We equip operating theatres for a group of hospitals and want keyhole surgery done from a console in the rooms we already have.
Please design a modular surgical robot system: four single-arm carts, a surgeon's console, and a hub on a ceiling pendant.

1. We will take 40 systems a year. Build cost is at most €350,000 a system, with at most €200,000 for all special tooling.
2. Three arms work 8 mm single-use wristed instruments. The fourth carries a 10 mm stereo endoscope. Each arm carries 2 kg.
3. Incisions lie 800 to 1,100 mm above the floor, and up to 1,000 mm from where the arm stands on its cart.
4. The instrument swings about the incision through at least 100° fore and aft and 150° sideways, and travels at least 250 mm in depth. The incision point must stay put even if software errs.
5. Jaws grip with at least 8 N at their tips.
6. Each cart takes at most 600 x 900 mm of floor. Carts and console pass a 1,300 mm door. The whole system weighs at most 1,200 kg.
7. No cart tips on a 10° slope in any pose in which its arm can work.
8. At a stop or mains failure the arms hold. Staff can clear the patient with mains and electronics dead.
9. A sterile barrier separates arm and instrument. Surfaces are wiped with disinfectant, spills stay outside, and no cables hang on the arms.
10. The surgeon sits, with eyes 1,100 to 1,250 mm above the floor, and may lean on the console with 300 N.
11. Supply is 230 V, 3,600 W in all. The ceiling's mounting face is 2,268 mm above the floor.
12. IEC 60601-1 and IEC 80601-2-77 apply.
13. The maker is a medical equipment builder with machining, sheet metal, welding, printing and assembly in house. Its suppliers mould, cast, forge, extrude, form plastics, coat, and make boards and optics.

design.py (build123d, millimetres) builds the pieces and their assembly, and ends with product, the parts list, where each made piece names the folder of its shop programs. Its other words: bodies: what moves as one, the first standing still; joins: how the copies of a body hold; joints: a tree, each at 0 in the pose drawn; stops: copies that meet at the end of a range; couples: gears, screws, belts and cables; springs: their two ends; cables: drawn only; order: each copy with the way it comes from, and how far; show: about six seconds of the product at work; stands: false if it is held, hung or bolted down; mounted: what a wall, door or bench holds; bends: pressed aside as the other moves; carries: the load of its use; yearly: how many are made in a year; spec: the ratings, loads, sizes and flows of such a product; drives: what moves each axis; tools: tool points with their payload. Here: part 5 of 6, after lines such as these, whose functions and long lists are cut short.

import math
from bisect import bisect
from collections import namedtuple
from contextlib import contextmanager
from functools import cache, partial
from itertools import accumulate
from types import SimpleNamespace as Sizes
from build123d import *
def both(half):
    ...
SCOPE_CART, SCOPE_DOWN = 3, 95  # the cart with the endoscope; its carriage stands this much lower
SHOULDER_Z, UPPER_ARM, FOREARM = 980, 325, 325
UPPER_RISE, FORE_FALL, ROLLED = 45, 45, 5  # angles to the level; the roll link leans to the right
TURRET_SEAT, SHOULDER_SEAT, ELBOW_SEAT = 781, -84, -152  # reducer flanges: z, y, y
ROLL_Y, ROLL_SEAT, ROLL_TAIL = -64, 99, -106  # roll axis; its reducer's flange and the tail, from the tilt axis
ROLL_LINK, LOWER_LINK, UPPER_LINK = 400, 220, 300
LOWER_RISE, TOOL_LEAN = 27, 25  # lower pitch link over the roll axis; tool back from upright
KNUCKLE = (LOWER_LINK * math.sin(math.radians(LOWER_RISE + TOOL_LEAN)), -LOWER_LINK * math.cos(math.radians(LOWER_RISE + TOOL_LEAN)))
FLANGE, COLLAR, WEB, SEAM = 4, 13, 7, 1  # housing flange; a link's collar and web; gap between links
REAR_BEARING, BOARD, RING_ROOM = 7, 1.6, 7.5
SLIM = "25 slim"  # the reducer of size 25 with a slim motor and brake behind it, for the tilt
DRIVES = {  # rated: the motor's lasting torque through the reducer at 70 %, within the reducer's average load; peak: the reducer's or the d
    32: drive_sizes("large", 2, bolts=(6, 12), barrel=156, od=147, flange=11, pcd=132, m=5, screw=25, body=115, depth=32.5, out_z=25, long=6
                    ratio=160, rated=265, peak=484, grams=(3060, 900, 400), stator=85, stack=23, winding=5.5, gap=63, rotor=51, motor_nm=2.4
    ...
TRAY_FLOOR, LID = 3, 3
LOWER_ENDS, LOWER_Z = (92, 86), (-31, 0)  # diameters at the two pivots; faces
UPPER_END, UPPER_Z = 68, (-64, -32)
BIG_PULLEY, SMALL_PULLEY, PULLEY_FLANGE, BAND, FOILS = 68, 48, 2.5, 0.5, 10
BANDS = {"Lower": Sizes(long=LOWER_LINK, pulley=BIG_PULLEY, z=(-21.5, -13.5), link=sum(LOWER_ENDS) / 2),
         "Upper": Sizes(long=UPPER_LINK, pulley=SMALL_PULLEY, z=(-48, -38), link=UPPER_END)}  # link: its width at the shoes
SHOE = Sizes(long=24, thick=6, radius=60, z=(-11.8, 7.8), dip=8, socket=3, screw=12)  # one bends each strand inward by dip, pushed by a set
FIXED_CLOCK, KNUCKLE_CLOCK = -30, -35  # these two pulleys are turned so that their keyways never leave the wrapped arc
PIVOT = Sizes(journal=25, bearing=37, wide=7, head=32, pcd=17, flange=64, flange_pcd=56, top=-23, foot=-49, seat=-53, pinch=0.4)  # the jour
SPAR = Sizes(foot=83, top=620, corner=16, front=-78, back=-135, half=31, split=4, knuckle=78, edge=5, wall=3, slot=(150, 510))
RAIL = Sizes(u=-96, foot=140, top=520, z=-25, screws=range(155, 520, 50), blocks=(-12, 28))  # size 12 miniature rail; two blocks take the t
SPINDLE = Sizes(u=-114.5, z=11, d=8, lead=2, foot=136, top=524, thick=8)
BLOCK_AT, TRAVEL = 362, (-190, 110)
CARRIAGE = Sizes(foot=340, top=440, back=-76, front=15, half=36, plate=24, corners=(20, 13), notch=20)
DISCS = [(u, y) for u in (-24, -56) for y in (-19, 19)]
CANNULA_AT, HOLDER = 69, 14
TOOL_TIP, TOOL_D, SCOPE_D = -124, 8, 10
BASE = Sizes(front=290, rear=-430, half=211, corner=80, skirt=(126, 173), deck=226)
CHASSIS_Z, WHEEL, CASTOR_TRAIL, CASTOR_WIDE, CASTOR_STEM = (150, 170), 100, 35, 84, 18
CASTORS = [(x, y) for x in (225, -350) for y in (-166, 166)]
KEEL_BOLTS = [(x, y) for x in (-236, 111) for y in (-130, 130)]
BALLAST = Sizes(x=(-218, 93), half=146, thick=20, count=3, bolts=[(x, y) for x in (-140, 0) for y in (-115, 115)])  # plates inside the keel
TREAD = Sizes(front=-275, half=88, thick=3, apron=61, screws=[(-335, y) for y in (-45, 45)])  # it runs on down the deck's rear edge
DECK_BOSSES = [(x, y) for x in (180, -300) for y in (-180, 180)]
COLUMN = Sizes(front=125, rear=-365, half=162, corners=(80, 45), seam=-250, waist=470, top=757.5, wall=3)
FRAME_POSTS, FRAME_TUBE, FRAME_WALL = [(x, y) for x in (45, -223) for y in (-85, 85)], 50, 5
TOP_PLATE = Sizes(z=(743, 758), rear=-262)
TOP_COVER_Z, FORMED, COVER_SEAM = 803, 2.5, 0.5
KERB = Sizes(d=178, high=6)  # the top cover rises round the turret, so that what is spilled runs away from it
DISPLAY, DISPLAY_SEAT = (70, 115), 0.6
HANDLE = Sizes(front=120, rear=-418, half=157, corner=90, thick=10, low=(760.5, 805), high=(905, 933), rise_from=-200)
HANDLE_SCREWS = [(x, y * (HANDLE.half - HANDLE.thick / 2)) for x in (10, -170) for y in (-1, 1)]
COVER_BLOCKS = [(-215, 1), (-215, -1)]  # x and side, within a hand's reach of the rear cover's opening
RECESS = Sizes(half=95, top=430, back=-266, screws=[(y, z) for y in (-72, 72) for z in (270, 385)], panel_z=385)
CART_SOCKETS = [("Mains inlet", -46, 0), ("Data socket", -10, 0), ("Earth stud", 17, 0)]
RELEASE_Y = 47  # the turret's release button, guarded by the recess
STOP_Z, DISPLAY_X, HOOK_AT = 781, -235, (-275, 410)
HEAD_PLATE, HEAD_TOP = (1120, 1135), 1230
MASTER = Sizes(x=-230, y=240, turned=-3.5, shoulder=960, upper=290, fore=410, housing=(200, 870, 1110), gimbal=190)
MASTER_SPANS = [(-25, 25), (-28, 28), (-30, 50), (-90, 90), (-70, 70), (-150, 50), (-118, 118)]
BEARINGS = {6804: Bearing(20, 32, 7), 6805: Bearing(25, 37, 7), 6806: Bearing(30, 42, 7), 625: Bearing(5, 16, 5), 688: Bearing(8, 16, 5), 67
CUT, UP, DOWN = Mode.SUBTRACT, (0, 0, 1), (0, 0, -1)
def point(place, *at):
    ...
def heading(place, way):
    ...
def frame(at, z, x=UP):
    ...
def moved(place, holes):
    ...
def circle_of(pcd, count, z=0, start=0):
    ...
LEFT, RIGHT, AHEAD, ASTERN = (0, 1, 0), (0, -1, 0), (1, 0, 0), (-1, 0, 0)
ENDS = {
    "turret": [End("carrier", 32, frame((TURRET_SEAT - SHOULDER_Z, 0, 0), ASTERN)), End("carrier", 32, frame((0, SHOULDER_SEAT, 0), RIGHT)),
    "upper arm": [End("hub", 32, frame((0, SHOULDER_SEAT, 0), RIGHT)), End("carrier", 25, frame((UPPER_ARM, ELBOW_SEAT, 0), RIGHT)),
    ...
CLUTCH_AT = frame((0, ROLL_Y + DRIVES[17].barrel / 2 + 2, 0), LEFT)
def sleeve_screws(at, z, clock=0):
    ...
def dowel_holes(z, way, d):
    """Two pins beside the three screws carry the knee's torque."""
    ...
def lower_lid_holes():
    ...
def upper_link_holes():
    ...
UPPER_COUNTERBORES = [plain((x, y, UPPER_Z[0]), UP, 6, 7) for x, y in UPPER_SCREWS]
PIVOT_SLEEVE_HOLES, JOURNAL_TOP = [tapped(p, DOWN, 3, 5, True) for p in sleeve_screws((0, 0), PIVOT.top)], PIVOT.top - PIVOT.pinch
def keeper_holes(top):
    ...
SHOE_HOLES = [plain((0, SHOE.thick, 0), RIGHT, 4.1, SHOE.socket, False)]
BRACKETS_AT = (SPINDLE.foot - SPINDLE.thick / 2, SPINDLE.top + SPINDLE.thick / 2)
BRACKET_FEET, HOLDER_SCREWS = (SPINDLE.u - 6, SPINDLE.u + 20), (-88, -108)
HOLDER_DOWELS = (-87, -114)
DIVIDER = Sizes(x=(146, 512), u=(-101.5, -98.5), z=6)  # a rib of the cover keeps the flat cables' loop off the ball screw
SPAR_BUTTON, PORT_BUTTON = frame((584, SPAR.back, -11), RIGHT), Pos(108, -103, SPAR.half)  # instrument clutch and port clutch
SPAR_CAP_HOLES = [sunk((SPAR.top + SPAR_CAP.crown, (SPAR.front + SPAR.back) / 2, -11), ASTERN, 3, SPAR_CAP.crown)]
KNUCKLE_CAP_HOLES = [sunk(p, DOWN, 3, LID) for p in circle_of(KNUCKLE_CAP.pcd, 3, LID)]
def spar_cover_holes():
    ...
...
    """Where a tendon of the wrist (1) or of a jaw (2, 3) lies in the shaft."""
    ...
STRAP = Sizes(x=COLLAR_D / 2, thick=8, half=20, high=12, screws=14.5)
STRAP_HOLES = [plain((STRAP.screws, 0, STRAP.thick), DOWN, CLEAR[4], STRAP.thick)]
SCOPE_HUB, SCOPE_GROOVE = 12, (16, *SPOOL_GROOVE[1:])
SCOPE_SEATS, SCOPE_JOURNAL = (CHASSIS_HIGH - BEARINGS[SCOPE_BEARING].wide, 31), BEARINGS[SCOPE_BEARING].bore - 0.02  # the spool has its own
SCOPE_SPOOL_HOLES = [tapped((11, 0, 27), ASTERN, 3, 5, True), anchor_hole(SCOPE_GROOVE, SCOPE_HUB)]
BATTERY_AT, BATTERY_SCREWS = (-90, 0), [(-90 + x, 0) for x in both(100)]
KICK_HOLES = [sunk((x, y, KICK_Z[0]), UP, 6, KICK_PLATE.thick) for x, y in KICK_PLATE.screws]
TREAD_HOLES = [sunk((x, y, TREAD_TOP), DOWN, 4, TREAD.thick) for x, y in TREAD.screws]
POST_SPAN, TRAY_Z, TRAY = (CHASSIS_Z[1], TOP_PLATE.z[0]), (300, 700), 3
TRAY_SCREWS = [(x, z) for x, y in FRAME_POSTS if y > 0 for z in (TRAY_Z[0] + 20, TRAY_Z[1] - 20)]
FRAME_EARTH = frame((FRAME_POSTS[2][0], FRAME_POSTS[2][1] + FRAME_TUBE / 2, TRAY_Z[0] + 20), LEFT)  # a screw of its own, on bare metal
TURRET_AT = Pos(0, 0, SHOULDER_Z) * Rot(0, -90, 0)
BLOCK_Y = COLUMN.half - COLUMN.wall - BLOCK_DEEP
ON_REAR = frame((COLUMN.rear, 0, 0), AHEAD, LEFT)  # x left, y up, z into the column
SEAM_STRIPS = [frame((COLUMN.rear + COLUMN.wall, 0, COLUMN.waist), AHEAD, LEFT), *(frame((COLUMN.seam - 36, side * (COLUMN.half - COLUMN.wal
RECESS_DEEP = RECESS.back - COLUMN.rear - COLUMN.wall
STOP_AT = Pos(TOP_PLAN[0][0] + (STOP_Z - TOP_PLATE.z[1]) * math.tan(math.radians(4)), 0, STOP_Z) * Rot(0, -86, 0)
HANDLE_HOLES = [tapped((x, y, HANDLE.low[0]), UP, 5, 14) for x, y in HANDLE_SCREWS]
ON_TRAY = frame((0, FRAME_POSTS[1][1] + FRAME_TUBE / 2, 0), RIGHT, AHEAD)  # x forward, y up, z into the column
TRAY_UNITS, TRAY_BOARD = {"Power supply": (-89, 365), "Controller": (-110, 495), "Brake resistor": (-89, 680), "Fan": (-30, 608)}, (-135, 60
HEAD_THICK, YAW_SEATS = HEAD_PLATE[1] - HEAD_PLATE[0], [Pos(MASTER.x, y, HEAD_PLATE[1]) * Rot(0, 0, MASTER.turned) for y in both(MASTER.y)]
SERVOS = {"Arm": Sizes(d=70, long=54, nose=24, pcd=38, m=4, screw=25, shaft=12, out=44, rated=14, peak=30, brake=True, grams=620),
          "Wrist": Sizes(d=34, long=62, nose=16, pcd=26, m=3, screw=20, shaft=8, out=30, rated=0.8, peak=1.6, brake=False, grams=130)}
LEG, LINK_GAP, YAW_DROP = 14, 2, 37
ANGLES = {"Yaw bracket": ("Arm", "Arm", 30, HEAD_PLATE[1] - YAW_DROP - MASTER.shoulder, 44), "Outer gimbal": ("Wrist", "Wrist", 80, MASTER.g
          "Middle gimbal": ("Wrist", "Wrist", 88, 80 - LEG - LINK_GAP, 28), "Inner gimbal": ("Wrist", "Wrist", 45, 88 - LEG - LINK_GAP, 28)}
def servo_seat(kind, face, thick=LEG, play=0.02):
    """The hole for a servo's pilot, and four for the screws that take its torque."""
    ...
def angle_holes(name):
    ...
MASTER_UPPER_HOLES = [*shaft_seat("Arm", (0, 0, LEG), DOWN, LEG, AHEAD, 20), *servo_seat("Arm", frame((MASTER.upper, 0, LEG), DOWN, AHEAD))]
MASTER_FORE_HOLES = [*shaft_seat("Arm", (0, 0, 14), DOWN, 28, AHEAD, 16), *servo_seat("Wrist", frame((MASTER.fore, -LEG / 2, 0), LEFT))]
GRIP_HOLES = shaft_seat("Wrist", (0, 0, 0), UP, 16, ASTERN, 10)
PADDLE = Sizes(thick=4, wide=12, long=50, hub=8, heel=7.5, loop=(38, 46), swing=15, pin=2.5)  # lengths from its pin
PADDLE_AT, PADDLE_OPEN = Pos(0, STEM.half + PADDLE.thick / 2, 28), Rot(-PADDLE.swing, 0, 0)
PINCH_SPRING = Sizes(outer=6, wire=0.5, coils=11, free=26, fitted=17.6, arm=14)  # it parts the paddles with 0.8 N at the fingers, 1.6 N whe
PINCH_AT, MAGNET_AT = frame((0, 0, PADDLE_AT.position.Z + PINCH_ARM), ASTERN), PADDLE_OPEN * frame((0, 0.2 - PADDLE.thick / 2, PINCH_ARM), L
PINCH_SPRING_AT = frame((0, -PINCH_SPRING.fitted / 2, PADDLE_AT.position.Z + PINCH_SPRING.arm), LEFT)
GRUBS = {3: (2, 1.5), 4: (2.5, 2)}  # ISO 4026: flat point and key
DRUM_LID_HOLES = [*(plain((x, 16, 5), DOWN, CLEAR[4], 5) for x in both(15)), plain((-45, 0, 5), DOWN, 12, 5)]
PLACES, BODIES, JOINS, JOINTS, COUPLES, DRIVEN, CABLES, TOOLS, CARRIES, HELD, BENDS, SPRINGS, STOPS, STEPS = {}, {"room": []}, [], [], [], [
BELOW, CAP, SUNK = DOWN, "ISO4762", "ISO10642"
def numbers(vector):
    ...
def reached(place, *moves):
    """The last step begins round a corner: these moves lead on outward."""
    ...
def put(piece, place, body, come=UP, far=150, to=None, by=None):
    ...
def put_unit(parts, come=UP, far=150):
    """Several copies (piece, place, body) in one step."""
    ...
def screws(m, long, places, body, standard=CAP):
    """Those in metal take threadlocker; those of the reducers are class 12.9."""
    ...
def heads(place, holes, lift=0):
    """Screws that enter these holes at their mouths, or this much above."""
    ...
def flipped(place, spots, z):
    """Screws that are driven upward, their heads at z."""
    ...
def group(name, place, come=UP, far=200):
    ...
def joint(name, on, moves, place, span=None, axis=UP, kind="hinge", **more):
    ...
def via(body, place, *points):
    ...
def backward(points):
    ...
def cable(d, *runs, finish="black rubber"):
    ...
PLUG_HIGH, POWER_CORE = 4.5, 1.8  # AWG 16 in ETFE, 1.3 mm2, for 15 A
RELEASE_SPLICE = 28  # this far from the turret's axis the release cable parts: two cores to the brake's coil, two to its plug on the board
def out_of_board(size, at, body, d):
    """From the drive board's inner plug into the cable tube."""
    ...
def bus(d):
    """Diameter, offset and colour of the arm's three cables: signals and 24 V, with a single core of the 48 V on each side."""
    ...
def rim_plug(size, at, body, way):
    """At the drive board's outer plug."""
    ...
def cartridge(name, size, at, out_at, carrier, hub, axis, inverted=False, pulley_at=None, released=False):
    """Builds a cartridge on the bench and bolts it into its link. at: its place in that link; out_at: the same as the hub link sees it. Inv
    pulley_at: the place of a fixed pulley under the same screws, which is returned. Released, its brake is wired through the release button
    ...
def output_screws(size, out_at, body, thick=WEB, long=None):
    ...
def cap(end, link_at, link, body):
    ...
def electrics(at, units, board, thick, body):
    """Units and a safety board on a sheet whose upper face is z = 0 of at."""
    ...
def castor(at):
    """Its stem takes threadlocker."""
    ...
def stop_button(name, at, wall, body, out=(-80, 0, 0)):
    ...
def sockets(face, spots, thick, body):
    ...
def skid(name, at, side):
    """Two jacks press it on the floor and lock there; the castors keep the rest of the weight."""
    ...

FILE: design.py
def cart_base(n, at):
    chassis = put("Chassis", at, "room")
    posts = put_unit([("Frame post", at * Pos(x, y, 0), "room") for x, y in FRAME_POSTS], UP, 30)
    top = put("Top plate", at, "room", UP, 30)
    JOINS.extend([post, other, "weld"] for post in posts for other in (chassis, top))  # MIG fillets
    for k in range(1, BALLAST.count + 1):
        put("Ballast", at * Pos(0, 0, CHASSIS_Z[0] - k * BALLAST.thick), "room", BELOW, 30)
    screws(10, 75, flipped(at, BALLAST.bolts, CHASSIS_Z[0] - BALLAST.count * BALLAST.thick), "room")
    put("Keel", at * Pos(0, 0, CHASSIS_Z[0]) * Rot(180, 0, 0), "room", UP, 70)
    screws(10, 35, [at * Pos(x, y, CHASSIS_Z[1]) for x, y in KEEL_BOLTS], "room")
    reached(at, (-700, 0, 0))
    put("Battery", at * Pos(*BATTERY_AT, CHASSIS_Z[1]), "room", UP, 20)
    reached(at, (-400, 0, 0))
    screws(6, 16, [at * Pos(x, y, CHASSIS_Z[1] + 4) for x, y in BATTERY_SCREWS], "room")
    reached(at, (0, 0, 110), (0, -400, 0))
    put("Skirt", at, "room", UP, 660)
    with group(f"deck {n}", at, UP, 620):
        deck = put("Deck", at, "room")
        put("Tread plate", at, "room", UP, 70)
        screws(4, 10, heads(at, TREAD_HOLES), "room", SUNK)
        put_unit([("Nut M4", place, "room") for place in flipped(at, TREAD.screws, BASE.deck - FORMED)], UP, 60)
        JOINS.extend([boss, deck, "glue"] for boss in put_unit([("Deck boss", at * Pos(x, y, CHASSIS_Z[1] + FORMED), "room") for x, y in DECK_BOSSES], BELOW, 60))
    screws(5, 35, [at * Pos(x, y, CHASSIS_Z[0]) * Rot(180, 0, 0) for x, y in DECK_BOSSES], "room")
    for x, y in CASTORS:
        castor(at * Pos(x, y, 0))
    put("Kick plate", at, "room", BELOW, 12)
    screws(6, 20, heads(at, KICK_HOLES), "room", SUNK)
    for side, name in ((1, "left"), (-1, "right")):
        skid(f"{name} skid {n}", at, side)
    with group(f"tray {n}", at, LEFT, 150):
        put("Tray", at * ON_TRAY, "room")
        electrics(at * ON_TRAY, TRAY_UNITS, TRAY_BOARD, TRAY, "room")
    screws(5, 8, [at * ON_TRAY * Pos(x, z, -TRAY) * Rot(180, 0, 0) for x, z in TRAY_SCREWS], "room")
    screws(5, 8, [at * FRAME_EARTH], "room")
    reached(at, (-200, 0, 0))
    blocks = [at * Pos(x, side * BLOCK_Y, TOP_PLATE.z[0]) * Rot(0, 0, 90 - 90 * side) for x, side in COVER_BLOCKS]
    with group(f"front cover {n}", at, AHEAD, 550):
        front = put("Front cover", at, "room")
        for block in blocks:
            put("Cover block", block, "room", RIGHT, 30, front, "glue")
    with group(f"top cover {n}", at, UP, 80):
        cover = put("Top cover", at, "room")
        put("Display", at * Pos(DISPLAY_X, 0, TOP_COVER_Z - DISPLAY_SEAT), "room", UP, 20, cover, "glue")
        stop_button(f"stop {n}", at * STOP_AT * Pos(0, 0, 0.25), FORMED + 0.25, "room")
    put_unit([("Handle washer", at * Pos(x, y, TOP_PLATE.z[1]), "room") for x, y in HANDLE_SCREWS], UP, 60)
    put("Handle", at, "room", UP, 100)
    screws(5, 30, heads(at, HANDLE_HOLES, HANDLE.low[0] - TOP_PLATE.z[0]), "room")
    reached(at, (0, 0, -30), (-500, 0, 0))
    screws(5, 30, [block * Pos(0, 0, -20) * Rot(180, 0, 0) for block in blocks], "room")
    reached(at, (-300, 0, 0))


def cart_door(n, at):
    recess, panel = at * ON_REAR * Pos(0, 0, COLUMN.wall), at * frame((RECESS.back - FORMED, 0, RECESS.panel_z), ASTERN, LEFT)
    put_unit([("Spacer", recess * Pos(y, z, RECESS_DEEP), "room") for y, z in RECESS.screws], BELOW, 30)
    with group(f"rear cover {n}", at, ASTERN, 250):
        cover = put("Rear cover", at, "room")
        put("Recess", recess, "room", UP, 130, cover, "glue")
        strips = [put("Seam strip", at * place, "room", UP, 10, cover, "glue") for place in SEAM_STRIPS]
        hood = put("Rear hood", at, "room", UP, 30)
        JOINS.extend([strip, hood, "glue"] for strip in strips)
        put("Cable hook", at * frame((HOOK_AT[0], -COLUMN.half, HOOK_AT[1]), RIGHT, AHEAD), "room", UP, 20, cover, "glue")
        put("Connector panel", panel, "room", UP, 110)
        sockets(panel * Pos(0, 0, 3), CART_SOCKETS, 3, "room")
        put("Release button", panel * Pos(RELEASE_Y, 0, 3), "room", UP, 30)
    screws(5, 30, [recess * Pos(y, z, RECESS_DEEP - FORMED - 3 * (z == RECESS.panel_z)) * Rot(180, 0, 0) for y, z in RECESS.screws], "room")


def dowels(at, z, way, shaft, body):
    JOINS.extend([pin, shaft, "glue"] for pin in put_unit([("Dowel", place, body) for place in heads(at, dowel_holes(z, way, 4), -5)], UP, 8))


def pivot(at, shaft_at, fixed, turning):
    """A sleeve in the floor of one link, with the two bearings and the shaft of the next."""
    sleeve = put("Pivot sleeve", at, fixed, UP, 70)
    screws(3, 8, [at * Pos(p) * Rot(180, 0, 0) for p in sleeve_screws((0, 0), LOWER_Z[0])], fixed, SUNK)
    for z, come in ((PIVOT.top - PIVOT.wide, UP), (PIVOT.foot, BELOW)):
        outer, _ = put_unit([("Bearing 6805 outer", at * Pos(0, 0, z), fixed), ("Bearing 6805 inner", at * Pos(0, 0, z), turning)], come, 45)
        JOINS.append([outer, sleeve, "glue"])
        if come == UP:
            put("Bearing spacer", at, turning, BELOW, 45)
    with group(f"{fixed} pivot shaft", at, BELOW, 45):
        shaft = put("Pivot shaft", shaft_at, turning)
        put("Cable liner", shaft_at, turning, UP, 40, shaft, "glue")
    return sleeve, shaft


def shoes(band, at, body):
    """They stand back at the wall until the band is on both pulleys. Then their screws, with threadlocker, bring each strand to 400 N; one against the other trims the parallelogram."""
    b, socket = BANDS[band], SHOE_HOLES[0]
    places = [at * Pos(b.long / 2, 0, sum(b.z) / 2) * Rot(0, 0, turned) * Pos(0, b.pulley / 2 + BAND - SHOE.dip) * Rot(0, 180 * (band == "Lower"), 0) for turned in (0, 180)]
    put_unit([("Band shoe", place, body) for place in places], BELOW if band == "Lower" else UP, 30)
    for place in places:
        put("Shoe screw", heads(place, SHOE_HOLES, SHOE.screw - socket.depth - 0.3 * (socket.d - GRUBS[4][0]))[0], body, UP, 20)


DRUM_RADIUS, DRUM_RISE = (CAPSTAN.drum[0] + TENDON) / 2, CAPSTAN.long - sum(CAPSTAN.drum[1:]) / 2
TOOL_AXES = {"tool roll": ((SPOOL_GROOVE[0] + TENDON) / 2, both(260)), "tool wrist": (PITCH_RADIUS, both(70)), "tool yaw": (JAW_PULLEYS["Jaw"], both(70)), "tool grip": (JAW_PULLEYS["Inner jaw"], (0, 35))}  # pulley's radius, range
SCOPE_AXES = {"scope roll": ((SCOPE_GROOVE[0] + TENDON) / 2, both(180))}


def bonded_bearing(number, place, holder, fixed, turning, come=UP, far=10):
    """Its outer ring is bonded in the holder; returns the inner ring."""
    outer, inner = put_unit([(f"Bearing {number} outer", place, fixed), (f"Bearing {number} inner", place, turning)], come, far)
    JOINS.append([outer, holder, "glue"])
    return inner


def capstan_places(k, at):
    """Their set screws look to the housing's side."""
    return [at * Pos(*DISCS[k], CAPSTAN.levels[k > 0]) * Rot(0, 0, math.copysign(90, DISCS[k][1])) * Rot(flip, 0, 0) * Pos(0, 0, -CAPSTAN.long) for flip in (0, 180)]


def tool_spindles(kind, n, count, at, carriage, chassis, spool):
    """The spindles stand in their bearings in chassis and frame. Only then is each capstan turned until its tendon, which is crimped behind it, is tight, and locked by its set screw; the cover comes last."""
    discs, spindles = [f"disc {k + 1} of {n}" for k in range(count)], []
    for k, disc in enumerate(discs):
        inner = bonded_bearing(FOOT_BEARING, at * Pos(*DISCS[k], SPINDLE_SEAT), chassis, carriage, disc, UP, 35)
        with group(f"spindle {k + 1} of {n}", at, UP, 60):
            spindles.append(put("Tool spindle", at * Pos(*DISCS[k]), disc, to=inner, by="glue"))
            for place, come in zip(capstan_places(k, at), (UP, BELOW)):
                put("Capstan", place, disc, come, 45)
    with group(f"spindle frame {n}", at, UP, 50):
        top = put(f"{kind} frame", at, carriage)
        for place in heads(at, FRAME_HOLES):
            put("Insert M3", place, carriage, UP, 10, top, "press")  # melted in
        for spot, disc, spindle in zip(DISCS, discs, spindles):
            JOINS.append([bonded_bearing(NECK_BEARING, at * Pos(*spot, SPINDLE_NECK), top, carriage, disc, BELOW, 45), spindle, "glue"])
        if kind == "Scope":
            JOINS.append([bonded_bearing(SCOPE_BEARING, at * Pos(0, 0, SCOPE_SEATS[1]), top, carriage, f"scope roll {n}", BELOW, 30), spool, "glue"])
    screws(3, 16, heads(at, FRAME_HOLES[:2], FRAME.foot), carriage, SUNK)
    for k, disc in enumerate(discs):
        for place in capstan_places(k, at):
            put("Set screw M3x3", heads(place, CAPSTAN_HOLES[:1], -0.515)[0], disc, UP, 15)


def tendon_start(n, k, at, side):
    """Where a tendon leaves its capstan, its way to the tool's axis, and the way across."""
    toward = -Vector(DISCS[k]).normalized()
    across = Vector(-toward.Y, toward.X) * side
    return via(f"disc {k + 1} of {n}", at, (Vector(*DISCS[k], CAPSTAN.levels[k > 0] + DRUM_RISE * side) + across * DRUM_RADIUS, toward)), toward, across


def roll_tendon(n, at, body, radius):
    for side in (-1, 1):
        start, toward, across = tendon_start(n, 0, at, side)
        turns = [(across.rotate(Axis.Z, -side * angle) * radius + Vector(0, 0, CAPSTAN.levels[0] + side * DRUM_RISE * (1 - angle / ANCHOR.wrap)), toward.rotate(Axis.Z, -side * angle)) for angle in range(0, ANCHOR.wrap + 1, 45)]
        cable(TENDON, start, via(body, at, *turns), finish="steel")


def anchored_spool(piece, hole, at, body, come):
    with group(f"{body} spool", at, come, 40):
        spool = put(piece, at, body)
        put("Roll nipple", heads(at, [hole])[0], body, UP, 8, spool, "press")
    return spool


def close_housing(piece, at, carriage):
    put(piece, at, carriage, UP, 50)
    screws(3, 8, heads(at, TOOL_COVER_HOLES), carriage, SUNK)


def endoscope(n, at, carriage, adapter):
    """The first disc rolls the scope in its holder, to aim the slanted view and level the picture."""
    roll, (radius, span) = f"scope roll {n}", SCOPE_AXES["scope roll"]
    with group("endoscope", at, UP, 600):
        chassis = put("Scope chassis", at, carriage, to=adapter, by="snap")
        inner = bonded_bearing(SCOPE_BEARING, at * Pos(0, 0, SCOPE_SEATS[0]), chassis, carriage, roll)
        spool = anchored_spool("Scope spool", SCOPE_SPOOL_HOLES[1], at, roll, UP)
        JOINS.append([inner, spool, "glue"])
        tool_spindles("Scope", n, 1, at, carriage, chassis, spool)
        close_housing("Scope cover", at, carriage)
        put("Endoscope", at, roll, UP, 600)
        put("Set screw M3x5", heads(at, SCOPE_SPOOL_HOLES, -0.5)[0], roll, UP, 20)
    joint(roll, carriage, roll, at, span)
    roll_tendon(n, at, roll, radius)


def instrument(n, at, carriage, adapter):
    """Four spindles work the roll, the wrist and the jaws, each by a pair of tungsten tendons. It is used once, so it has no flush port. at: the adapter's top."""
    roll, wrist, jaw, grip = (f"{part} {n}" for part in TOOL_AXES)
    wrist_at, jaw_at = (at * Pos(0, 0, s - CARRIAGE.top - ADAPTER) for s in (WRIST_AT, JAW_AT))
    jaw_at *= frame((0, 0, 0), AHEAD, DOWN)
    with group(f"instrument {n}", at, UP, 640):
        chassis = put("Tool chassis", at, carriage, to=adapter, by="snap")
        put("Eyelet", at, carriage, UP, 10, chassis, "glue")
        rings = []
        for z, come in ((BRIDGE.z[0], BELOW), (CHASSIS_HIGH - BEARINGS[ROLL_BEARING].wide, UP)):
            rings.append(bonded_bearing(ROLL_BEARING, at * Pos(0, 0, z), chassis, carriage, roll, come, 6))
            reached(at, (30, 0, 0))
        spool = anchored_spool("Roll spool", ROLL_SPOOL_HOLES[0], at, roll, AHEAD)
        with group(f"tool shaft {n}", at, BELOW, 40):
            shaft = put("Tool shaft", at, roll, to=spool, by="glue")
            with group(f"clevis {n}", at, BELOW, 20):
                clevis = put("Clevis", wrist_at, roll, to=shaft, by="glue")
                put("Tendon seal", wrist_at, roll, UP, 15, clevis, "press")
            with group(wrist, at, BELOW, 15):
                link = put("Wrist", wrist_at, wrist)
                put("Tendon nipple", wrist_at * frame((0, WRIST_HALF, -PITCH_RADIUS), RIGHT), wrist, BELOW, 4, link, "crimp")
            for z in (IDLER.guide, 0):
                for y in (y for lane in LANES.values() for y in both(lane)):
                    put("Idler", wrist_at * frame((0, y, z), LEFT), roll, LEFT, 8)
                put("Wrist pin", wrist_at * frame((0, 0, z), RIGHT), roll, UP, 12, clevis, "weld")  # by laser, at both ends
            for piece, body, flip, come in (("Jaw", jaw, 0, AHEAD), ("Inner jaw", grip, 180, LEFT)):
                place = jaw_at * Rot(flip, 0, 0) * Pos(0, 0, TRACK.washer / 2)
                with group(body, place, come, 15):
                    hub = put(piece, place, body)
                    put("Tendon nipple", place * Pos(JAW_PULLEYS[piece], 0), body, BELOW, 4, hub, "crimp")
                if not flip:
                    put("Jaw washer", jaw_at, wrist, LEFT, 10)
            put("Jaw pin", jaw_at, wrist, UP, 12, link, "weld")
        JOINS.extend([inner, shaft, "glue"] for inner in rings)
        tool_spindles("Tool", n, len(DISCS), at, carriage, chassis, spool)
        close_housing("Tool cover", at, carriage)
    for name, on, place, axis, (_, span) in zip((roll, wrist, jaw, grip), (carriage, roll, wrist, jaw), (at, wrist_at, jaw_at, jaw_at), (UP, LEFT, UP, BELOW), TOOL_AXES.values()):
        joint(name, on, name, place, span, axis)
    roll_tendon(n, at, roll, TOOL_AXES["tool roll"][0])
    crossing = math.asin(2 * IDLER.radius / IDLER.guide)
    for k, body, lane, radius in zip((1, 2, 3), (wrist, jaw, grip), (WRIST_HALF - TRACK.deep / 2, *LANES.values()), (PITCH_RADIUS, *JAW_PULLEYS.values())):
        for side in (-1, 1):
            start, toward, across = tendon_start(n, k, at, side)
            over = via(carriage, at * Pos(across * 0.3), (toward * -(EYELET.bore / 2 + EYELET.mouth) + Vector(0, 0, EYELET.top + TENDON / 2), toward), (toward * ((TENDON - EYELET.bore) / 2) + Vector(0, 0, EYELET.top - EYELET.mouth), DOWN))
            sealed = via(roll, wrist_at, *(((*tendon_spot(k, side), z), DOWN) for z in (FORK.top + FORK.spigot, PLUG_Z[0])))
            if k == 1:
                end = via(roll, wrist_at, ((radius * side, lane, 0), DOWN)) + via(wrist, wrist_at, ((0, lane, -radius), (-side, 0, 0)))
            else:
                x, y, plane, jaw_z = math.copysign(IDLER.radius, tendon_spot(k, side)[0]), lane * side, (5 - 2 * k) * (TRACK.deep + TRACK.washer) / 2, JAW_AT - WRIST_AT
                end = (via(roll, wrist_at, ((x, y, IDLER.guide), DOWN), ((0, y, IDLER.guide / 2), (-x * math.tan(crossing), 0, -IDLER.radius))) + via(wrist, wrist_at, ((-x, y, 0), DOWN), ((plane, radius * side, jaw_z), DOWN))
                       + via(body, wrist_at, ((plane, 0, jaw_z - radius), (0, -side, 0))))
            cable(TENDON, start, over, sealed, end, finish="steel")

def cart(n, at):
    turret, upper, fore, tilt, roll, lower, high, spar, carriage = (f"{part} {n}" for part in ("turret", "upper arm", "forearm", "tilt housing", "roll link", "lower link", "upper link", "spar", "carriage"))
    scope = n == SCOPE_CART
    on_turret = at * TURRET_AT
    on_upper = at * Pos(0, 0, SHOULDER_Z) * Rot(0, -UPPER_RISE, 0)
    on_fore = on_upper * Pos(UPPER_ARM, 0, 0) * Rot(0, UPPER_RISE + FORE_FALL, 0)
    on_tilt = on_fore * Pos(FOREARM, 0, 0) * Rot(0, -FORE_FALL, 0)
    on_roll = on_tilt * Pos(0, ROLL_Y, 0) * Rot(ROLLED, 0, 0) * Pos(0, -ROLL_Y, 0)
    on_lower = on_roll * frame((ROLL_LINK, ROLL_Y, 0), LEFT, ASTERN) * Rot(0, 0, LOWER_RISE)
    on_fixed, on_high = on_lower * Rot(0, 0, FIXED_CLOCK), on_lower * Pos(LOWER_LINK, 0, 0) * Rot(0, 0, 180 - LOWER_RISE)
    on_spar = on_roll * frame((ROLL_LINK + UPPER_LINK, ROLL_Y, 0), LEFT, UP) * Rot(0, 0, -TOOL_LEAN)
    on_block = on_spar * Pos(BLOCK_AT - SCOPE_DOWN * scope, 0, 0)
    on_carriage = on_block * frame((CARRIAGE.top - BLOCK_AT, 0, 0), AHEAD, LEFT)
    on_tool = on_spar * frame((0, 0, 0), AHEAD, LEFT)
    e_turret, e_upper, e_fore, e_tilt, e_roll = ENDS.values()
    j1, j2, j3, j4, j5, j6 = on_turret * e_turret[0].at, on_turret * e_turret[1].at, on_upper * e_upper[1].at, on_tilt * e_tilt[0].at, on_roll * e_roll[0].at, on_roll * e_roll[1].at
    out2, out3, out4, out5, out6 = on_upper * e_upper[0].at, on_fore * e_fore[0].at, on_fore * e_fore[1].at, on_tilt * e_tilt[1].at, on_lower * Rot(180, 0, 0)

    cart_base(n, at)
    with group(turret, at, UP, 180):
        turret_copy = put("Turret", on_turret, turret)
        put("Turret seal", at * Pos(0, 0, TOP_COVER_Z + KERB.high), turret, BELOW, 40, turret_copy, "press")
        cartridge(f"turret {n}", 32, j1, j1, turret, "room", BELOW, True, released=True)
    output_screws(32, j1, "room", TURRET_SEAT - DRIVES[32].out_z - TOP_PLATE.z[0], 22)
    reached(at, (0, 0, -10), (-500, 0, 0))
    cart_door(n, at)
    cartridge(f"shoulder {n}", 32, j2, out2, turret, upper, UP)
    upper_copy = put("Upper arm", on_upper, upper, RIGHT, 60)
    output_screws(32, out2, upper)
    cartridge(f"elbow {n}", 25, j3, out3, upper, fore, UP)
    fore_copy = put("Forearm", on_fore, fore, RIGHT, 60)
    output_screws(25, out3, fore)
    with group(f"wrist {n}", at, LEFT, 60):
        roll_copy = put("Roll link", on_roll, roll)
        cartridge(f"roll {n}", 17, j5, out5, roll, tilt, BELOW, True)
        tilt_copy = put("Tilt housing", on_tilt, tilt, ASTERN, 60)
        output_screws(17, out5, tilt)
        put("Push button", on_tilt * CLUTCH_AT, tilt, UP, 30)
        cartridge(f"tilt {n}", SLIM, j4, out4, tilt, fore, BELOW, True)
        fixed_pulley = cartridge(f"pitch {n}", 17, j6, out6, roll, lower, BELOW, pulley_at=on_fixed)
    output_screws(SLIM, out4, fore)
    with group(lower, on_lower, BELOW, 50):
        put("Lower link", on_lower, lower)
        near_sleeve, knee = pivot(on_lower * Pos(LOWER_LINK, 0, 0), on_high, lower, high)
        dowels(on_high, JOURNAL_TOP, DOWN, knee, high)
        dowels(on_high, PIVOT.seat, UP, knee, high)
        moving_pulley = put("Moving pulley", on_high, high, UP, 40)
        screws(4, 14, heads(on_high, keeper_holes(-16)), high)
        # The link's wall holds the slack band open, and its near tab slides into the fixed pulley's keyway as the link goes on.
        lower_band, *lower_tabs = put_unit([("Lower band", on_lower, lower), ("Lower band tab", on_fixed, roll), ("Lower band tab", on_high, high)], UP, 30)
        shoes("Lower", on_lower, lower)
        put("Lower lid", on_lower * Pos(0, 0, -LID), lower, UP, 20)
        screws(3, 10, heads(on_lower * Pos(0, 0, -LID), lower_lid_holes()), lower, SUNK)
    output_screws(17, out6, lower, 7)

    far_shaft, spindle, knuckle = on_high * Pos(UPPER_LINK, 0, 0) * Rot(0, 0, 180), on_spar * ON_SPINDLE, on_spar * Pos(*KNUCKLE) * Rot(0, 0, 180 + KNUCKLE_CLOCK)
    put("Upper lid", on_high * Pos(0, 0, UPPER_Z[1] - LID), high, BELOW, 40)
    with group(spar, on_spar, UP, 120):
        beam_copy = put("Spar", on_spar, spar)
        far_sleeve, _ = pivot(knuckle, far_shaft, spar, high)
        put("Pivot keeper", far_shaft, high, UP, 40)
        screws(4, 10, heads(far_shaft, keeper_holes(PIVOT.top + 3)), high)
        _, *blocks = put_unit([("Rail", on_spar, spar), *(("Rail block", on_block * Pos(x, 0), carriage) for x in RAIL.blocks)], UP, 50)
        for holes, end in zip((RAIL_HOLES[4:], RAIL_HOLES[:4]), TRAVEL):  # each half of the rail is screwed down with the blocks run to the other end
            screws(3, 8, heads(on_spar, holes, -4.5), spar)
            STEPS[-1][-1]["aside"] = {block: numbers(heading(on_spar, AHEAD) * (end + SCOPE_DOWN * scope)) for block in blocks}
        motor_at = spindle * Pos(0, 0, SPINDLE.top + SPINDLE.thick)
        nut_at = on_block * ON_SPINDLE * Pos(0, 0, SLIDE_ARM.nut[1])
        with group(f"slide drive {n}", on_spar, UP, 70):
            motor, screw = put_unit([("Slide motor", motor_at, spar), ("Ball screw", motor_at, f"spindle {n}")])
            put("Spindle bracket", on_spar * Pos(BRACKETS_AT[1], 0, 0), spar, ASTERN, 420)
            screws(3, 12, heads(motor_at, SLIDE_MOTOR_THREADS, SPINDLE.thick), spar)
            nut = put("Ball nut", nut_at, carriage, BELOW, 290)  # run on from its sleeve
            arm = put("Slide arm", on_block, carriage, ASTERN, 350)
            screws(3, 10, [nut_at * Pos(p) for p in circle_of(NUT_PCD, 2, 4, 90)], carriage)
            seat = spindle * Pos(0, 0, SPINDLE.foot - 4)
            outer, inner = put_unit([("Bearing 625 outer", seat, spar), ("Bearing 625 inner", seat, f"spindle {n}")], BELOW, 12)
            foot = put("Spindle bracket", on_spar * Pos(BRACKETS_AT[0], 0, 0), spar, ASTERN, 20)
        screws(3, 20, heads(on_block, block_holes(True)), carriage)
        screws(3, 10, heads(on_block, block_holes(False)), carriage)
        JOINS.extend([[outer, foot, "glue"], [inner, screw, "glue"]])
        screws(3, 10, [on_spar * Pos(x, u, -SPAR.half) * Rot(180, 0, 0) for x in BRACKETS_AT for u in BRACKET_FEET], spar, SUNK)
        put("Push button", on_spar * SPAR_BUTTON, spar, UP, 30)
        cover = put("Spar cover", on_spar, spar, UP, 40)
        screws(3, 10, heads(on_spar, spar_cover_holes()[:2]), spar, SUNK)
        put("Push button", on_spar * PORT_BUTTON, spar, UP, 30)
        put("Spar cap", on_spar, spar, AHEAD, 25)
        screws(3, 8, heads(on_spar, SPAR_CAP_HOLES), spar, SUNK)
        put("Knuckle cap", on_spar * Pos(*KNUCKLE, SPAR.half), spar, UP, 10)
        screws(3, 10, heads(on_spar * Pos(*KNUCKLE, SPAR.half), KNUCKLE_CAP_HOLES), spar, SUNK)
        for side, come, half in (("left", UP, cover), ("right", BELOW, beam_copy)):
            BENDS.append([put(f"{'Scope' if scope else 'Tool'} lip {side}", on_spar, spar, come, 35, half, "glue"), arm])
    upper_band, *upper_tabs = put_unit([("Upper band", on_high, high), ("Upper band tab", on_lower * Pos(LOWER_LINK, 0, 0), lower), ("Upper band tab", knuckle, spar)], BELOW, 30)
    # The keyways carry the bands' pull; retaining compound keeps the tabs from walking sideways in them.
    JOINS.extend([tab, pulley, "glue"] for tab, pulley in zip(lower_tabs + upper_tabs, (fixed_pulley, moving_pulley, near_sleeve, far_sleeve)))
    with group(high, on_high, BELOW, 50):
        put("Upper link", on_high, high)
        shoes("Upper", on_high, high)
    screws(4, 16, heads(on_high, upper_link_holes()[:6], -2), high)
    screws(3, 25, heads(on_high, UPPER_COUNTERBORES, -UPPER_COUNTERBORES[0].depth), high)

    axes = list((SCOPE_AXES if scope else TOOL_AXES).items())
    with group(carriage, on_carriage, UP, 100):
        put("Motor plate", on_carriage, carriage)
        for k, (u, y) in enumerate(DISCS):
            disc, seat, span = f"disc {k + 1} of {n}", on_carriage * Pos(u, y, -CARRIAGE.plate), None
            DRIVEN.append({"joint": disc, "by": put_unit([("Tool motor", seat, carriage), ("Tool motor shaft", seat, disc)], BELOW, 30), "rated": 0.3, "peak": 0.45, "speed": 720})  # with threadlocker
            if k < len(axes):  # any cart takes any tool, so the scope's has all four motors too
                name, (radius, swing) = axes[k]
                span = numbers(v * radius / DRUM_RADIUS for v in swing)
                COUPLES.append({"follows": f"{name} {n}", "drive": disc, "ratio": DRUM_RADIUS / radius, "cable": True})
            joint(disc, carriage, disc, seat, span)
    screws(3, 30, heads(on_carriage, MOTOR_PLATE_HOLES[4:6]), carriage, SUNK)
    for k, (u, y) in enumerate(DISCS, 1):
        driver, seat = f"driver {k} of {n}", on_carriage * Pos(u, y, DRIVER.floor)
        SPRINGS.append({"copy": put("Drive spring", seat, carriage, UP, 20), "from": [carriage, numbers(seat.position)], "to": [driver, numbers(point(seat, 0, 0, DRIVER_SPRING.fitted))]})
        with group(driver, on_carriage, UP, 25):
            disc = put("Drive disc", on_carriage * Pos(u, y), driver)
            put("Spline nut", on_carriage * Pos(u, y, DRIVER.foot), driver, BELOW, 15, disc, "press")
        joint(driver, f"disc {k} of {n}", driver, seat, (0, DRIVER.foot - DRIVER.floor), BELOW, "slide")
    lid = put("Carriage lid", on_carriage, carriage, UP, 20)
    screws(3, 10, heads(on_carriage, CARRIAGE_LID_HOLES[:2]), carriage, SUNK)
    put("Carriage cover", on_carriage, carriage, BELOW, 100)
    screws(3, 8, [on_carriage * Pos(-40, 0, CARRIAGE.foot - CARRIAGE.top) * Rot(180, 0, 0)], carriage)
    with group(f"adapter {n}", on_carriage, UP, 110):  # in use the drape's film is sealed to its rim and sleeve
        floor = put("Adapter floor", on_carriage, carriage)
        put_unit([("Coupling disc", on_carriage * Pos(u, y), f"disc {k} of {n}") for k, (u, y) in enumerate(DISCS, 1)], UP, 20)
        adapter = put("Sterile adapter", on_carriage, carriage, UP, 110, floor, "glue")
    JOINS.append([adapter, lid, "snap"])
    on_holder, tool = on_tool * Pos(0, 0, CANNULA_AT), SCOPE_D if scope else TOOL_D
    with group(f"cannula holder {n}", on_holder, BELOW, 20):
        holder = put("Cannula holder", on_holder, spar)
        JOINS.extend([pin, holder, "press"] for pin in put_unit([("Holder dowel", on_holder * Pos(u, 0, HOLDER - 6), spar) for u in HOLDER_DOWELS], UP, 10))
    screws(4, 25, [on_holder * Pos(u, -8, 0) * Rot(180, 0, 0) for u in HOLDER_SCREWS], spar)
    with group(f"cannula {n}", on_tool, AHEAD, 40):
        cannula = put(f"Cannula {tool}", on_tool, spar)
        collar = put("Cannula collar", on_tool, spar, BELOW, 120, cannula, "press")
    JOINS.append([collar, holder, "clamp"])
    strap = on_holder * frame((STRAP.x, 0, HOLDER / 2), AHEAD, LEFT)
    put("Cannula strap", strap, spar, UP, 20, collar, "clamp")
    screws(4, 16, heads(strap, STRAP_HOLES), spar)
    put("Clamp lever", strap * Pos(-STRAP.screws, 0, STRAP.thick) * Rot(0, 0, 90), spar, UP, 20)
    put(f"Port seal {tool}", on_tool, spar, UP, 20, cannula, "snap")
    if scope:
        endoscope(n, on_carriage * Pos(0, 0, ADAPTER), carriage, adapter)
    else:
        instrument(n, on_carriage * Pos(0, 0, ADAPTER), carriage, adapter)
    for ends, link_at, link, body in ((e_turret, on_turret, turret_copy, turret), (e_upper, on_upper, upper_copy, upper), (e_fore, on_fore, fore_copy, fore), (e_tilt, on_tilt, tilt_copy, tilt), (e_roll, on_roll, roll_copy, roll)):
        for end in ends:
            if end.kind == "cap":
                cap(end, link_at, link, body)

    joint(f"turret {n}", "room", turret, j1, (-150, 150), BELOW)
    joint(f"shoulder {n}", turret, upper, j2, (-30, 90))
    joint(f"elbow {n}", upper, fore, j3, (-45, 85))
    joint(f"tilt {n}", fore, tilt, j4, (-40, 90), BELOW)
    joint(f"roll {n}", tilt, roll, j5, (-90 - ROLLED, 90 - ROLLED), BELOW)
    joint(f"pitch {n}", roll, lower, j6, (-1, 119), BELOW)
    joint(f"knee {n}", lower, high, on_high)
    joint(f"knuckle {n}", high, spar, far_shaft)
    joint(f"insertion {n}", spar, carriage, on_block * Pos(0, RAIL.u, RAIL.z + 6), [z + SCOPE_DOWN * scope for z in TRAVEL], AHEAD, "slide")
    joint(f"spindle {n}", spar, f"spindle {n}", motor_at)
    # Each open band rides on its link round a pulley of the link before, so the link after turns back by as much: the parallelogram that keeps the remote centre.
    COUPLES.extend([{"follows": f"knee {n}", "drive": f"pitch {n}", "between": [fixed_pulley, moving_pulley], "belt": lower_band, "planet": True, "ratio": -1},
                    {"follows": f"knuckle {n}", "drive": f"knee {n}", "between": [near_sleeve, far_sleeve], "belt": upper_band, "planet": True, "ratio": -1},
                    {"follows": f"spindle {n}", "drive": f"insertion {n}", "ratio": -360 / SPINDLE.lead, "between": [screw, nut], "unit": True}])
    DRIVEN.append({"joint": f"insertion {n}", "by": [motor, screw], "rated": 150, "peak": 300, "speed": 150, "brake": True})
    TOOLS.append({"on": adapter, "at": numbers(point(on_carriage, -10, 0, 60)), "payload_kg": 2})

    # the harness, from the sockets to the tool
    tray, plug = at * ON_TRAY, {size: s.board_z - BOARD - PLUG_HIGH for size, s in DRIVES.items()}
    (sx, sz), (cx, cz), (rx, rz), (fx, fz), (bx, bz) = *TRAY_UNITS.values(), TRAY_BOARD
    inlet, data, earth = ((RECESS.back - FORMED + 19, y, RECESS.panel_z) for _, y, _ in CART_SOCKETS)
    cable(7, via("room", at, (inlet, AHEAD)), via("room", tray, ((sx - 60, sz, 42), BELOW)))
    cable(5, via("room", at, (data, AHEAD)), via("room", tray, ((cx - 50, cz - 35, 45), BELOW)))
    cable(3, via("room", at, (earth, AHEAD)), via("room", tray, ((sx - 80, sz + 42, 42), BELOW)), finish="green rubber")
    cable(3, via("room", at, (Vector(earth) - Vector(6, 3, 0), RIGHT)), via("room", at * FRAME_EARTH, ((0, 0, 5), BELOW)), finish="green rubber")
    cable(6, via("room", at, ((BATTERY_AT[0] + 50, 0, CHASSIS_Z[1] + 110), UP)), via("room", tray, ((sx + 50, sz, 42), BELOW)), finish="red rubber")
    for d, a, b, rise in ((6, (sx + 70, sz + 25, 42), (bx + 40, bz - 15, 22), 110), (4, (cx + 20, cz + 26, 45), (bx, bz - 24, 22), 70), (4, (rx - 30, rz, 20), (bx - 20, bz + 24, 22), 48), (2.5, (fx - 36, fz + 28, 25), (bx + 25, bz + 24, 22), 45)):
        cable(d, via("room", tray, (a, UP), (((a[0] + b[0]) / 2, (a[1] + b[1]) / 2, rise), (b[0] - a[0], b[1] - a[1], 0)), (b, BELOW)))
    cable(3, via("room", at * STOP_AT, ((0, 0, -36), BELOW)), via("room", at, ((-190, 10, STOP_Z - 6), AHEAD), ((-165, 10, 750), DOWN)), via("room", tray, ((bx - 40, bz, 22), BELOW)))
    cable(3, via("room", at, ((DISPLAY_X, 0, TOP_COVER_Z), DOWN), ((DISPLAY_X + 20, -6, STOP_Z - 4), AHEAD), ((-180, -15, STOP_Z - 6), AHEAD), ((-150, -15, 750), DOWN), ((-150, -15, 600), DOWN)), via("room", tray, ((cx - 20, cz, 45), BELOW)))
    release, splice = Vector(RECESS.back - FORMED + 15, RELEASE_Y, RECESS.panel_z), ((-RELEASE_SPLICE, 0, plug[32]), ASTERN)
    cable(3, via("room", at, ((BATTERY_AT[0] - 60, 20, CHASSIS_Z[1] + 110), UP), (release - Vector(0, 0, 4), ASTERN)), finish="red rubber")
    cable(3, via("room", at, (release + Vector(0, 0, 4), AHEAD), ((-200, 0, 450), UP), ((-60, -30, 620), (1, 0, 1))),
          via("room", j1, ((0, 4.5, TURRET_SEAT - 725), BELOW)), via(turret, j1, ((0, 4.5, plug[32] + 10), BELOW), ((-10, 4.5, plug[32]), ASTERN), splice), finish="yellow rubber")
    cable(2.5, via(turret, j1, splice, ((4 - DRIVES[32].r.cup / 2, 0, plug[32] + 2.5), ASTERN)), finish="yellow rubber")
    for d, o, finish in bus(4):
        cable(d, via("room", tray, ((bx + 40 + o, bz + 10, 22), UP)), via("room", at, ((o, 0, 725), UP)), backward(out_of_board(32, j1 * Pos(-o, 0, 0), turret, 4)), finish=finish)
        cable(d, rim_plug(32, j1 * Pos(-o, 0, 0), turret, LEFT), via(turret, at, ((o, 56, 910), UP), ((o, 56, 928), UP)), rim_plug(32, j2 * Pos(-o, 0, 0), turret, (1, 0, 1)), finish=finish)
        cable(d, out_of_board(32, j2 * Pos(o, 0, 0), turret, 4), via(upper, on_upper * Pos(0, 0, o), ((0, -120, 0), RIGHT), ((13, -133, 0), AHEAD), ((90, -131, 0), AHEAD), ((235, -108, 0), (1, 0.3, 0)), ((268, -95, 0), (1, 1, 0)), ((275, -72, -5), LEFT)),
              rim_plug(25, j3 * Pos(o, 0, 0), upper, (-1, -1, 0)), finish=finish)
        cable(d, out_of_board(25, j3 * Pos(o, 0, 0), upper, 4), via(fore, on_fore * Pos(0, 0, o), ((0, -183, 0), RIGHT), ((13, -196, 0), AHEAD), ((FOREARM - 13, -196, 0), AHEAD), ((FOREARM, -183, 0), LEFT)),
              backward(out_of_board(SLIM, j4 * Pos(o, 0, 0), tilt, 4)), finish=finish)
    for d, o, finish in bus(3):
        cable(d, rim_plug(SLIM, j4 * Pos(o, 0, 0), tilt, (0, -1, -1)), via(tilt, on_tilt, ((60, ROLL_Y, o), AHEAD)), backward(out_of_board(17, j5 * Pos(o, 0, 0), roll, 3)), finish=finish)
        cable(d, rim_plug(17, j5 * Pos(o, 0, 0), roll, (0.5, 0, -1)), via(roll, on_roll * Pos(0, 0, o), ((240, -22, 0), AHEAD), ((335, -8, 0), (1, 0.2, 0)), ((361, 10, -5), (0.5, 1, 0))), rim_plug(17, j6 * Pos(o, 0, 0), roll, (-1, -1, 0)), finish=finish)
    rim = DRIVES[25].barrel / 2
    to_ring = ((rim - 16, 0, 5), AHEAD), ((rim - 4, 0, 5), AHEAD)
    cable(2.5, via(upper, j3, ((26, 12, plug[25]), BELOW)), via(upper, on_upper * e_upper[3].at, *to_ring))
    cable(2.5, out_of_board(25, j3 * Pos(0, -4.5, 0), upper, 2.5), via(fore, out3, ((0, -4.5, DRIVES[25].out_z + WEB), UP)), via(fore, on_fore * e_fore[2].at, *to_ring))
    cable(2.5, via(tilt, on_tilt * CLUTCH_AT, ((0, 0, -18), BELOW)), via(tilt, j4, ((20, 0, plug[SLIM]), UP)))
    for d, o, finish in bus(2.5):
        cable(d, out_of_board(17, j6 * Pos(o, 0, 0), roll, 2.5),
              via(lower, on_lower * Pos(0, o, 0), ((0, 0, -19.5), BELOW), ((7, 0, -26.5), AHEAD), ((100, 0, -26.5), AHEAD), ((175, 0, -6), AHEAD), ((LOWER_LINK - 7, 0, -6), AHEAD), ((LOWER_LINK, 0, -13), BELOW)),
              via(high, on_high * Pos(0, -o, 0), ((0, 0, -52.5), BELOW), ((7, 0, -59.5), AHEAD), ((UPPER_LINK - 7, 0, -59.5), AHEAD), ((UPPER_LINK, 0, -52.5), UP)),
              via(spar, on_spar, ((KNUCKLE[0], KNUCKLE[1] + o, -15), UP), ((KNUCKLE[0] + 7, KNUCKLE[1] + o, -8), AHEAD), ((KNUCKLE[0] + 40, -129.5, o - 20), AHEAD), ((SPINDLE.top + 20, -129.5, o - 20), AHEAD), ((SPINDLE.top + 45 - o, SPINDLE.u, -2), UP)), finish=finish)
    for o, finish in ((-0.65, "red rubber"), (0.65, "black rubber")):
        beside = on_spar * Pos(0, o, 0)
        cable(1.2, via(spar, on_spar * SPAR_BUTTON, ((0, 4 * o, -18), BELOW)), via(spar, beside, ((SPINDLE.top + 64 - 4 * o, SPINDLE.u + 7, 0), UP)), finish=finish)
        cable(1.2, via(spar, on_spar * PORT_BUTTON, ((0, 4 * o, -18), BELOW)), via(spar, beside, ((118, -88, -18), (1, 1, -1)), *(((x, -84, -25), AHEAD) for x in (128, SPINDLE.top + 15)), ((SPINDLE.top + 38, SPINDLE.u + 7, 0), UP)), finish=finish)
    (fixed, moving), middle, end = (DIVIDER.u[1] + 1.2, SPAR.front - SPAR.wall - 1.6), BLOCK_AT + sum(TRAVEL) / 2 + 15, BLOCK_AT - SCOPE_DOWN * scope + 15
    bight, radius = (middle + end - (TRAVEL[1] - TRAVEL[0]) / 2 - 20) / 2, (moving - fixed) / 2
    for d in both(0.55):  # two flat cables, power and bus, are bonded to the rib down to the middle of the stroke, and roll in a loop between rib and front wall
        cable(1, via(spar, on_spar, ((SPINDLE.top + 55 + d, SPINDLE.u + 13, SPINDLE.z), LEFT), *(((x, u + d, 17), ASTERN) for x, u in ((SPINDLE.top + 25, -84), (SPINDLE.top - 2, -84), (SPINDLE.top - 24, fixed), (middle, fixed), (bight, fixed))),
                     ((bight - radius + d, fixed + radius, 17), LEFT), ((bight, moving - d, 17), AHEAD)),
              via(carriage, on_block, ((15, moving - d, 17), AHEAD), ((29, -86 - d, 7), BELOW), ((30, -80, -d), LEFT), ((30, -74, -d), LEFT)), via(carriage, on_carriage, ((DISCS[2][0] - 8, DISCS[2][1], d - 62), AHEAD)), finish="#c08030 plastic")
    for a, b in ((2, 0), (0, 1), (1, 3)):  # from one tool motor's tail to the next
        start, end, tail = Vector(DISCS[a]), Vector(DISCS[b]), Vector(0, 0, -CARRIAGE.plate - 58)
        cable(2.5, via(carriage, on_carriage, (start + tail + (end - start) * 0.1, BELOW), ((start + end) / 2 + tail - Vector(0, 0, 12.5), end - start), (end + tail - (end - start) * 0.1, UP)))


def bosses(piece, places, cover, body, come):
    JOINS.extend([boss, cover, "glue"] for boss in put_unit([(piece, place, body) for place in places], come, 250))


FINGERS = {"thumb": 180, "finger": 0}


def paddles(side, at, body, grip):
    spring, ends = put("Pinch spring", at * PINCH_SPRING_AT, body, UP, 25), []
    for k, (finger, turned) in enumerate(FINGERS.items()):
        name, place = f"{side} {finger}", at * Rot(0, 0, turned) * PADDLE_AT
        with group(f"{name} paddle", place, LEFT, 20):
            paddle = put("Paddle", place, name)
            put("Magnet", place * MAGNET_AT, name, BELOW, 8, paddle, "glue")
        put("Paddle pin", place * Rot(0, 90, 0), body, UP, 20, grip, "press")
        joint(name, body, name, place, (0, PADDLE.swing), AHEAD)
        STOPS.extend({"joint": name, "at": end, "between": [paddle, grip]} for end in (0, PADDLE.swing))
        ends.append([name, numbers(point(at * PINCH_SPRING_AT, 0, 0, k * PINCH_SPRING.fitted))])
    SPRINGS.append({"copy": spring, "from": ends[0], "to": ends[1]})


def hand_controller(side, at):
    """Three axes place the hand, four turn it. at: the yaw servo's face, x forward."""
    axes = [f"{side} {axis}" for axis in ("yaw", "shoulder", "elbow", "platform", "pitch", "swivel", "twist")]
    links = ["Yaw bracket", "Master upper", "Master fore", "Outer gimbal", "Middle gimbal", "Inner gimbal", "Grip"]
    seat, body, chain = at * frame((0, 0, 0), DOWN, AHEAD), "head", []
    for k, (axis, name, span) in enumerate(zip(axes, links, MASTER_SPANS)):
        kind = "Arm" if k < 3 else "Wrist"
        if name in ANGLES:  # its shaft leg lies across the servo's axis, its other leg runs on along it
            _, _, a, b, _ = ANGLES[name]
            out, toward = YAW_DROP if k == 0 else 1.5 * LEG + LINK_GAP, heading(at, {0: RIGHT, 3: RIGHT, 4: DOWN, 5: AHEAD}[k])
            along = heading(seat, UP)
            link = frame(seat.position + along * out - toward * a, toward.cross(along), toward)
            holes, after = angle_holes(name), link * frame((-LEG / 2, b, 0), AHEAD, UP)
        elif k == 1:
            link = frame(point(seat, 0, 0, 2 * LEG + LINK_GAP), heading(seat, DOWN), heading(at, DOWN))
            holes, after = MASTER_UPPER_HOLES, link * frame((MASTER.upper, 0, LEG), DOWN, AHEAD)
        elif k == 2:
            link = frame(point(seat, 0, 0, 2 * LEG + LINK_GAP), heading(seat, UP), heading(at, AHEAD))
            holes, after = MASTER_FORE_HOLES, link * frame((MASTER.fore, -LEG / 2, 0), LEFT, AHEAD)
        else:
            link = frame(point(seat, 0, 0, LEG + LINK_GAP), heading(seat, UP), heading(at, UP))
            holes, after = GRIP_HOLES, None
        grub, s = moved(link, holes[1:2])[0], SERVOS[kind]
        case, shaft = put_unit([(f"{kind} servo", seat, body), (f"{kind} servo shaft", frame(seat.position, heading(seat, UP), -grub.way), axis)], BELOW, 50)
        screws(s.m, s.screw, heads(seat, servo_seat(kind, Pos(), LEG if k else HEAD_THICK)[1:]), body, SUNK)
        with group(f"{axis} link", seat, UP, 32):
            carrier = put(name, link, axis, to=shaft, by="glue")  # retaining compound carries the torque; the set screw on the flat sets the angle
            if name == "Grip":
                put("Insert M4", heads(link, holes[1:], -0.5)[0], axis, UP, 10, carrier, "press")  # melted in
                put("Pinch sensor", link * PINCH_AT, axis, UP, 15, carrier, "glue")
                paddles(side, link, axis, carrier)
            if k == 0:
                top = at * Pos(0, 0, LEG / 2 - YAW_DROP)
                lid = put("Drum lid", top, axis, UP, 20)
                screws(4, 12, heads(top, DRUM_LID_HOLES[:2]), axis)
        if k == 1:
            reached(at, (0, 0, -200))
        put("Set screw", Location(Plane(grub.at + grub.way * (grub.thread - 3 - s.shaft / 2), z_dir=-grub.way)), axis, UP, 25)
        if k == 1:
            drum_at = at * Pos(0, 0, -HEAD_PLATE[1])
            with group(f"{side} drum", at, BELOW, 480):
                drum = put("Drum", drum_at, axes[0], to=lid, by="glue")
                put("Drum cap", drum_at * frame((0, 0, MASTER.shoulder), LEFT if side == "right" else RIGHT), axes[0], UP, 60, drum, "glue")
        joint(axis, body, axis, seat, span)
        DRIVEN.append({"joint": axis, "by": [case, shaft], "rated": s.rated, "peak": s.peak, "speed": 360, "brake": s.brake})
        chain.append((body, point(seat, 0, 0, 14 - s.long), s.d, link))
        seat, body = after, axis
    # A bus cable runs from each servo's side to the next, tied along the link between them: the side it leaves, the ties, the side it enters.
    outer = -LEG / 2 - 4
    ways = [(DOWN, [((30, -52, -45), LEFT), ((30, 8, -45), LEFT), ((-43, 120, -45), LEFT)], DOWN), (AHEAD, [((x, 0, LEG + 4), AHEAD) for x in (90, MASTER.upper - 90)], ASTERN),
            (AHEAD, [((x, 0, -18), AHEAD) for x in (130, MASTER.fore - 70)], ASTERN), *[(ASTERN, [((outer, 10, 0), LEFT)], RIGHT)] * 3]
    for k, (leaves, ties, enters) in enumerate(ways):
        (body, plug, d, link), (next_body, next_plug, next_d, _) = chain[k:k + 2]
        out, into = heading(link, leaves), heading(link, enters)
        cable(3 if k < 3 else 2.5, via(body, Pos(plug), (out * d / 2, out)), via(next_body, link, *ties), via(next_body, Pos(next_plug), (into * next_d / 2, -into)))
    (*_, inner), (body, plug, d, grip) = chain[-2:]
    free = heading(inner, LEFT)  # the sensor's lead hangs in a loop round the free end of the last link
    cable(1.5, via(axes[-1], grip * PINCH_AT, ((0, 0, 5), UP)), via(body, Pos(grip.position), (free * 28, heading(grip, DOWN))), via(body, Pos(plug), (free * d / 2, -free)))
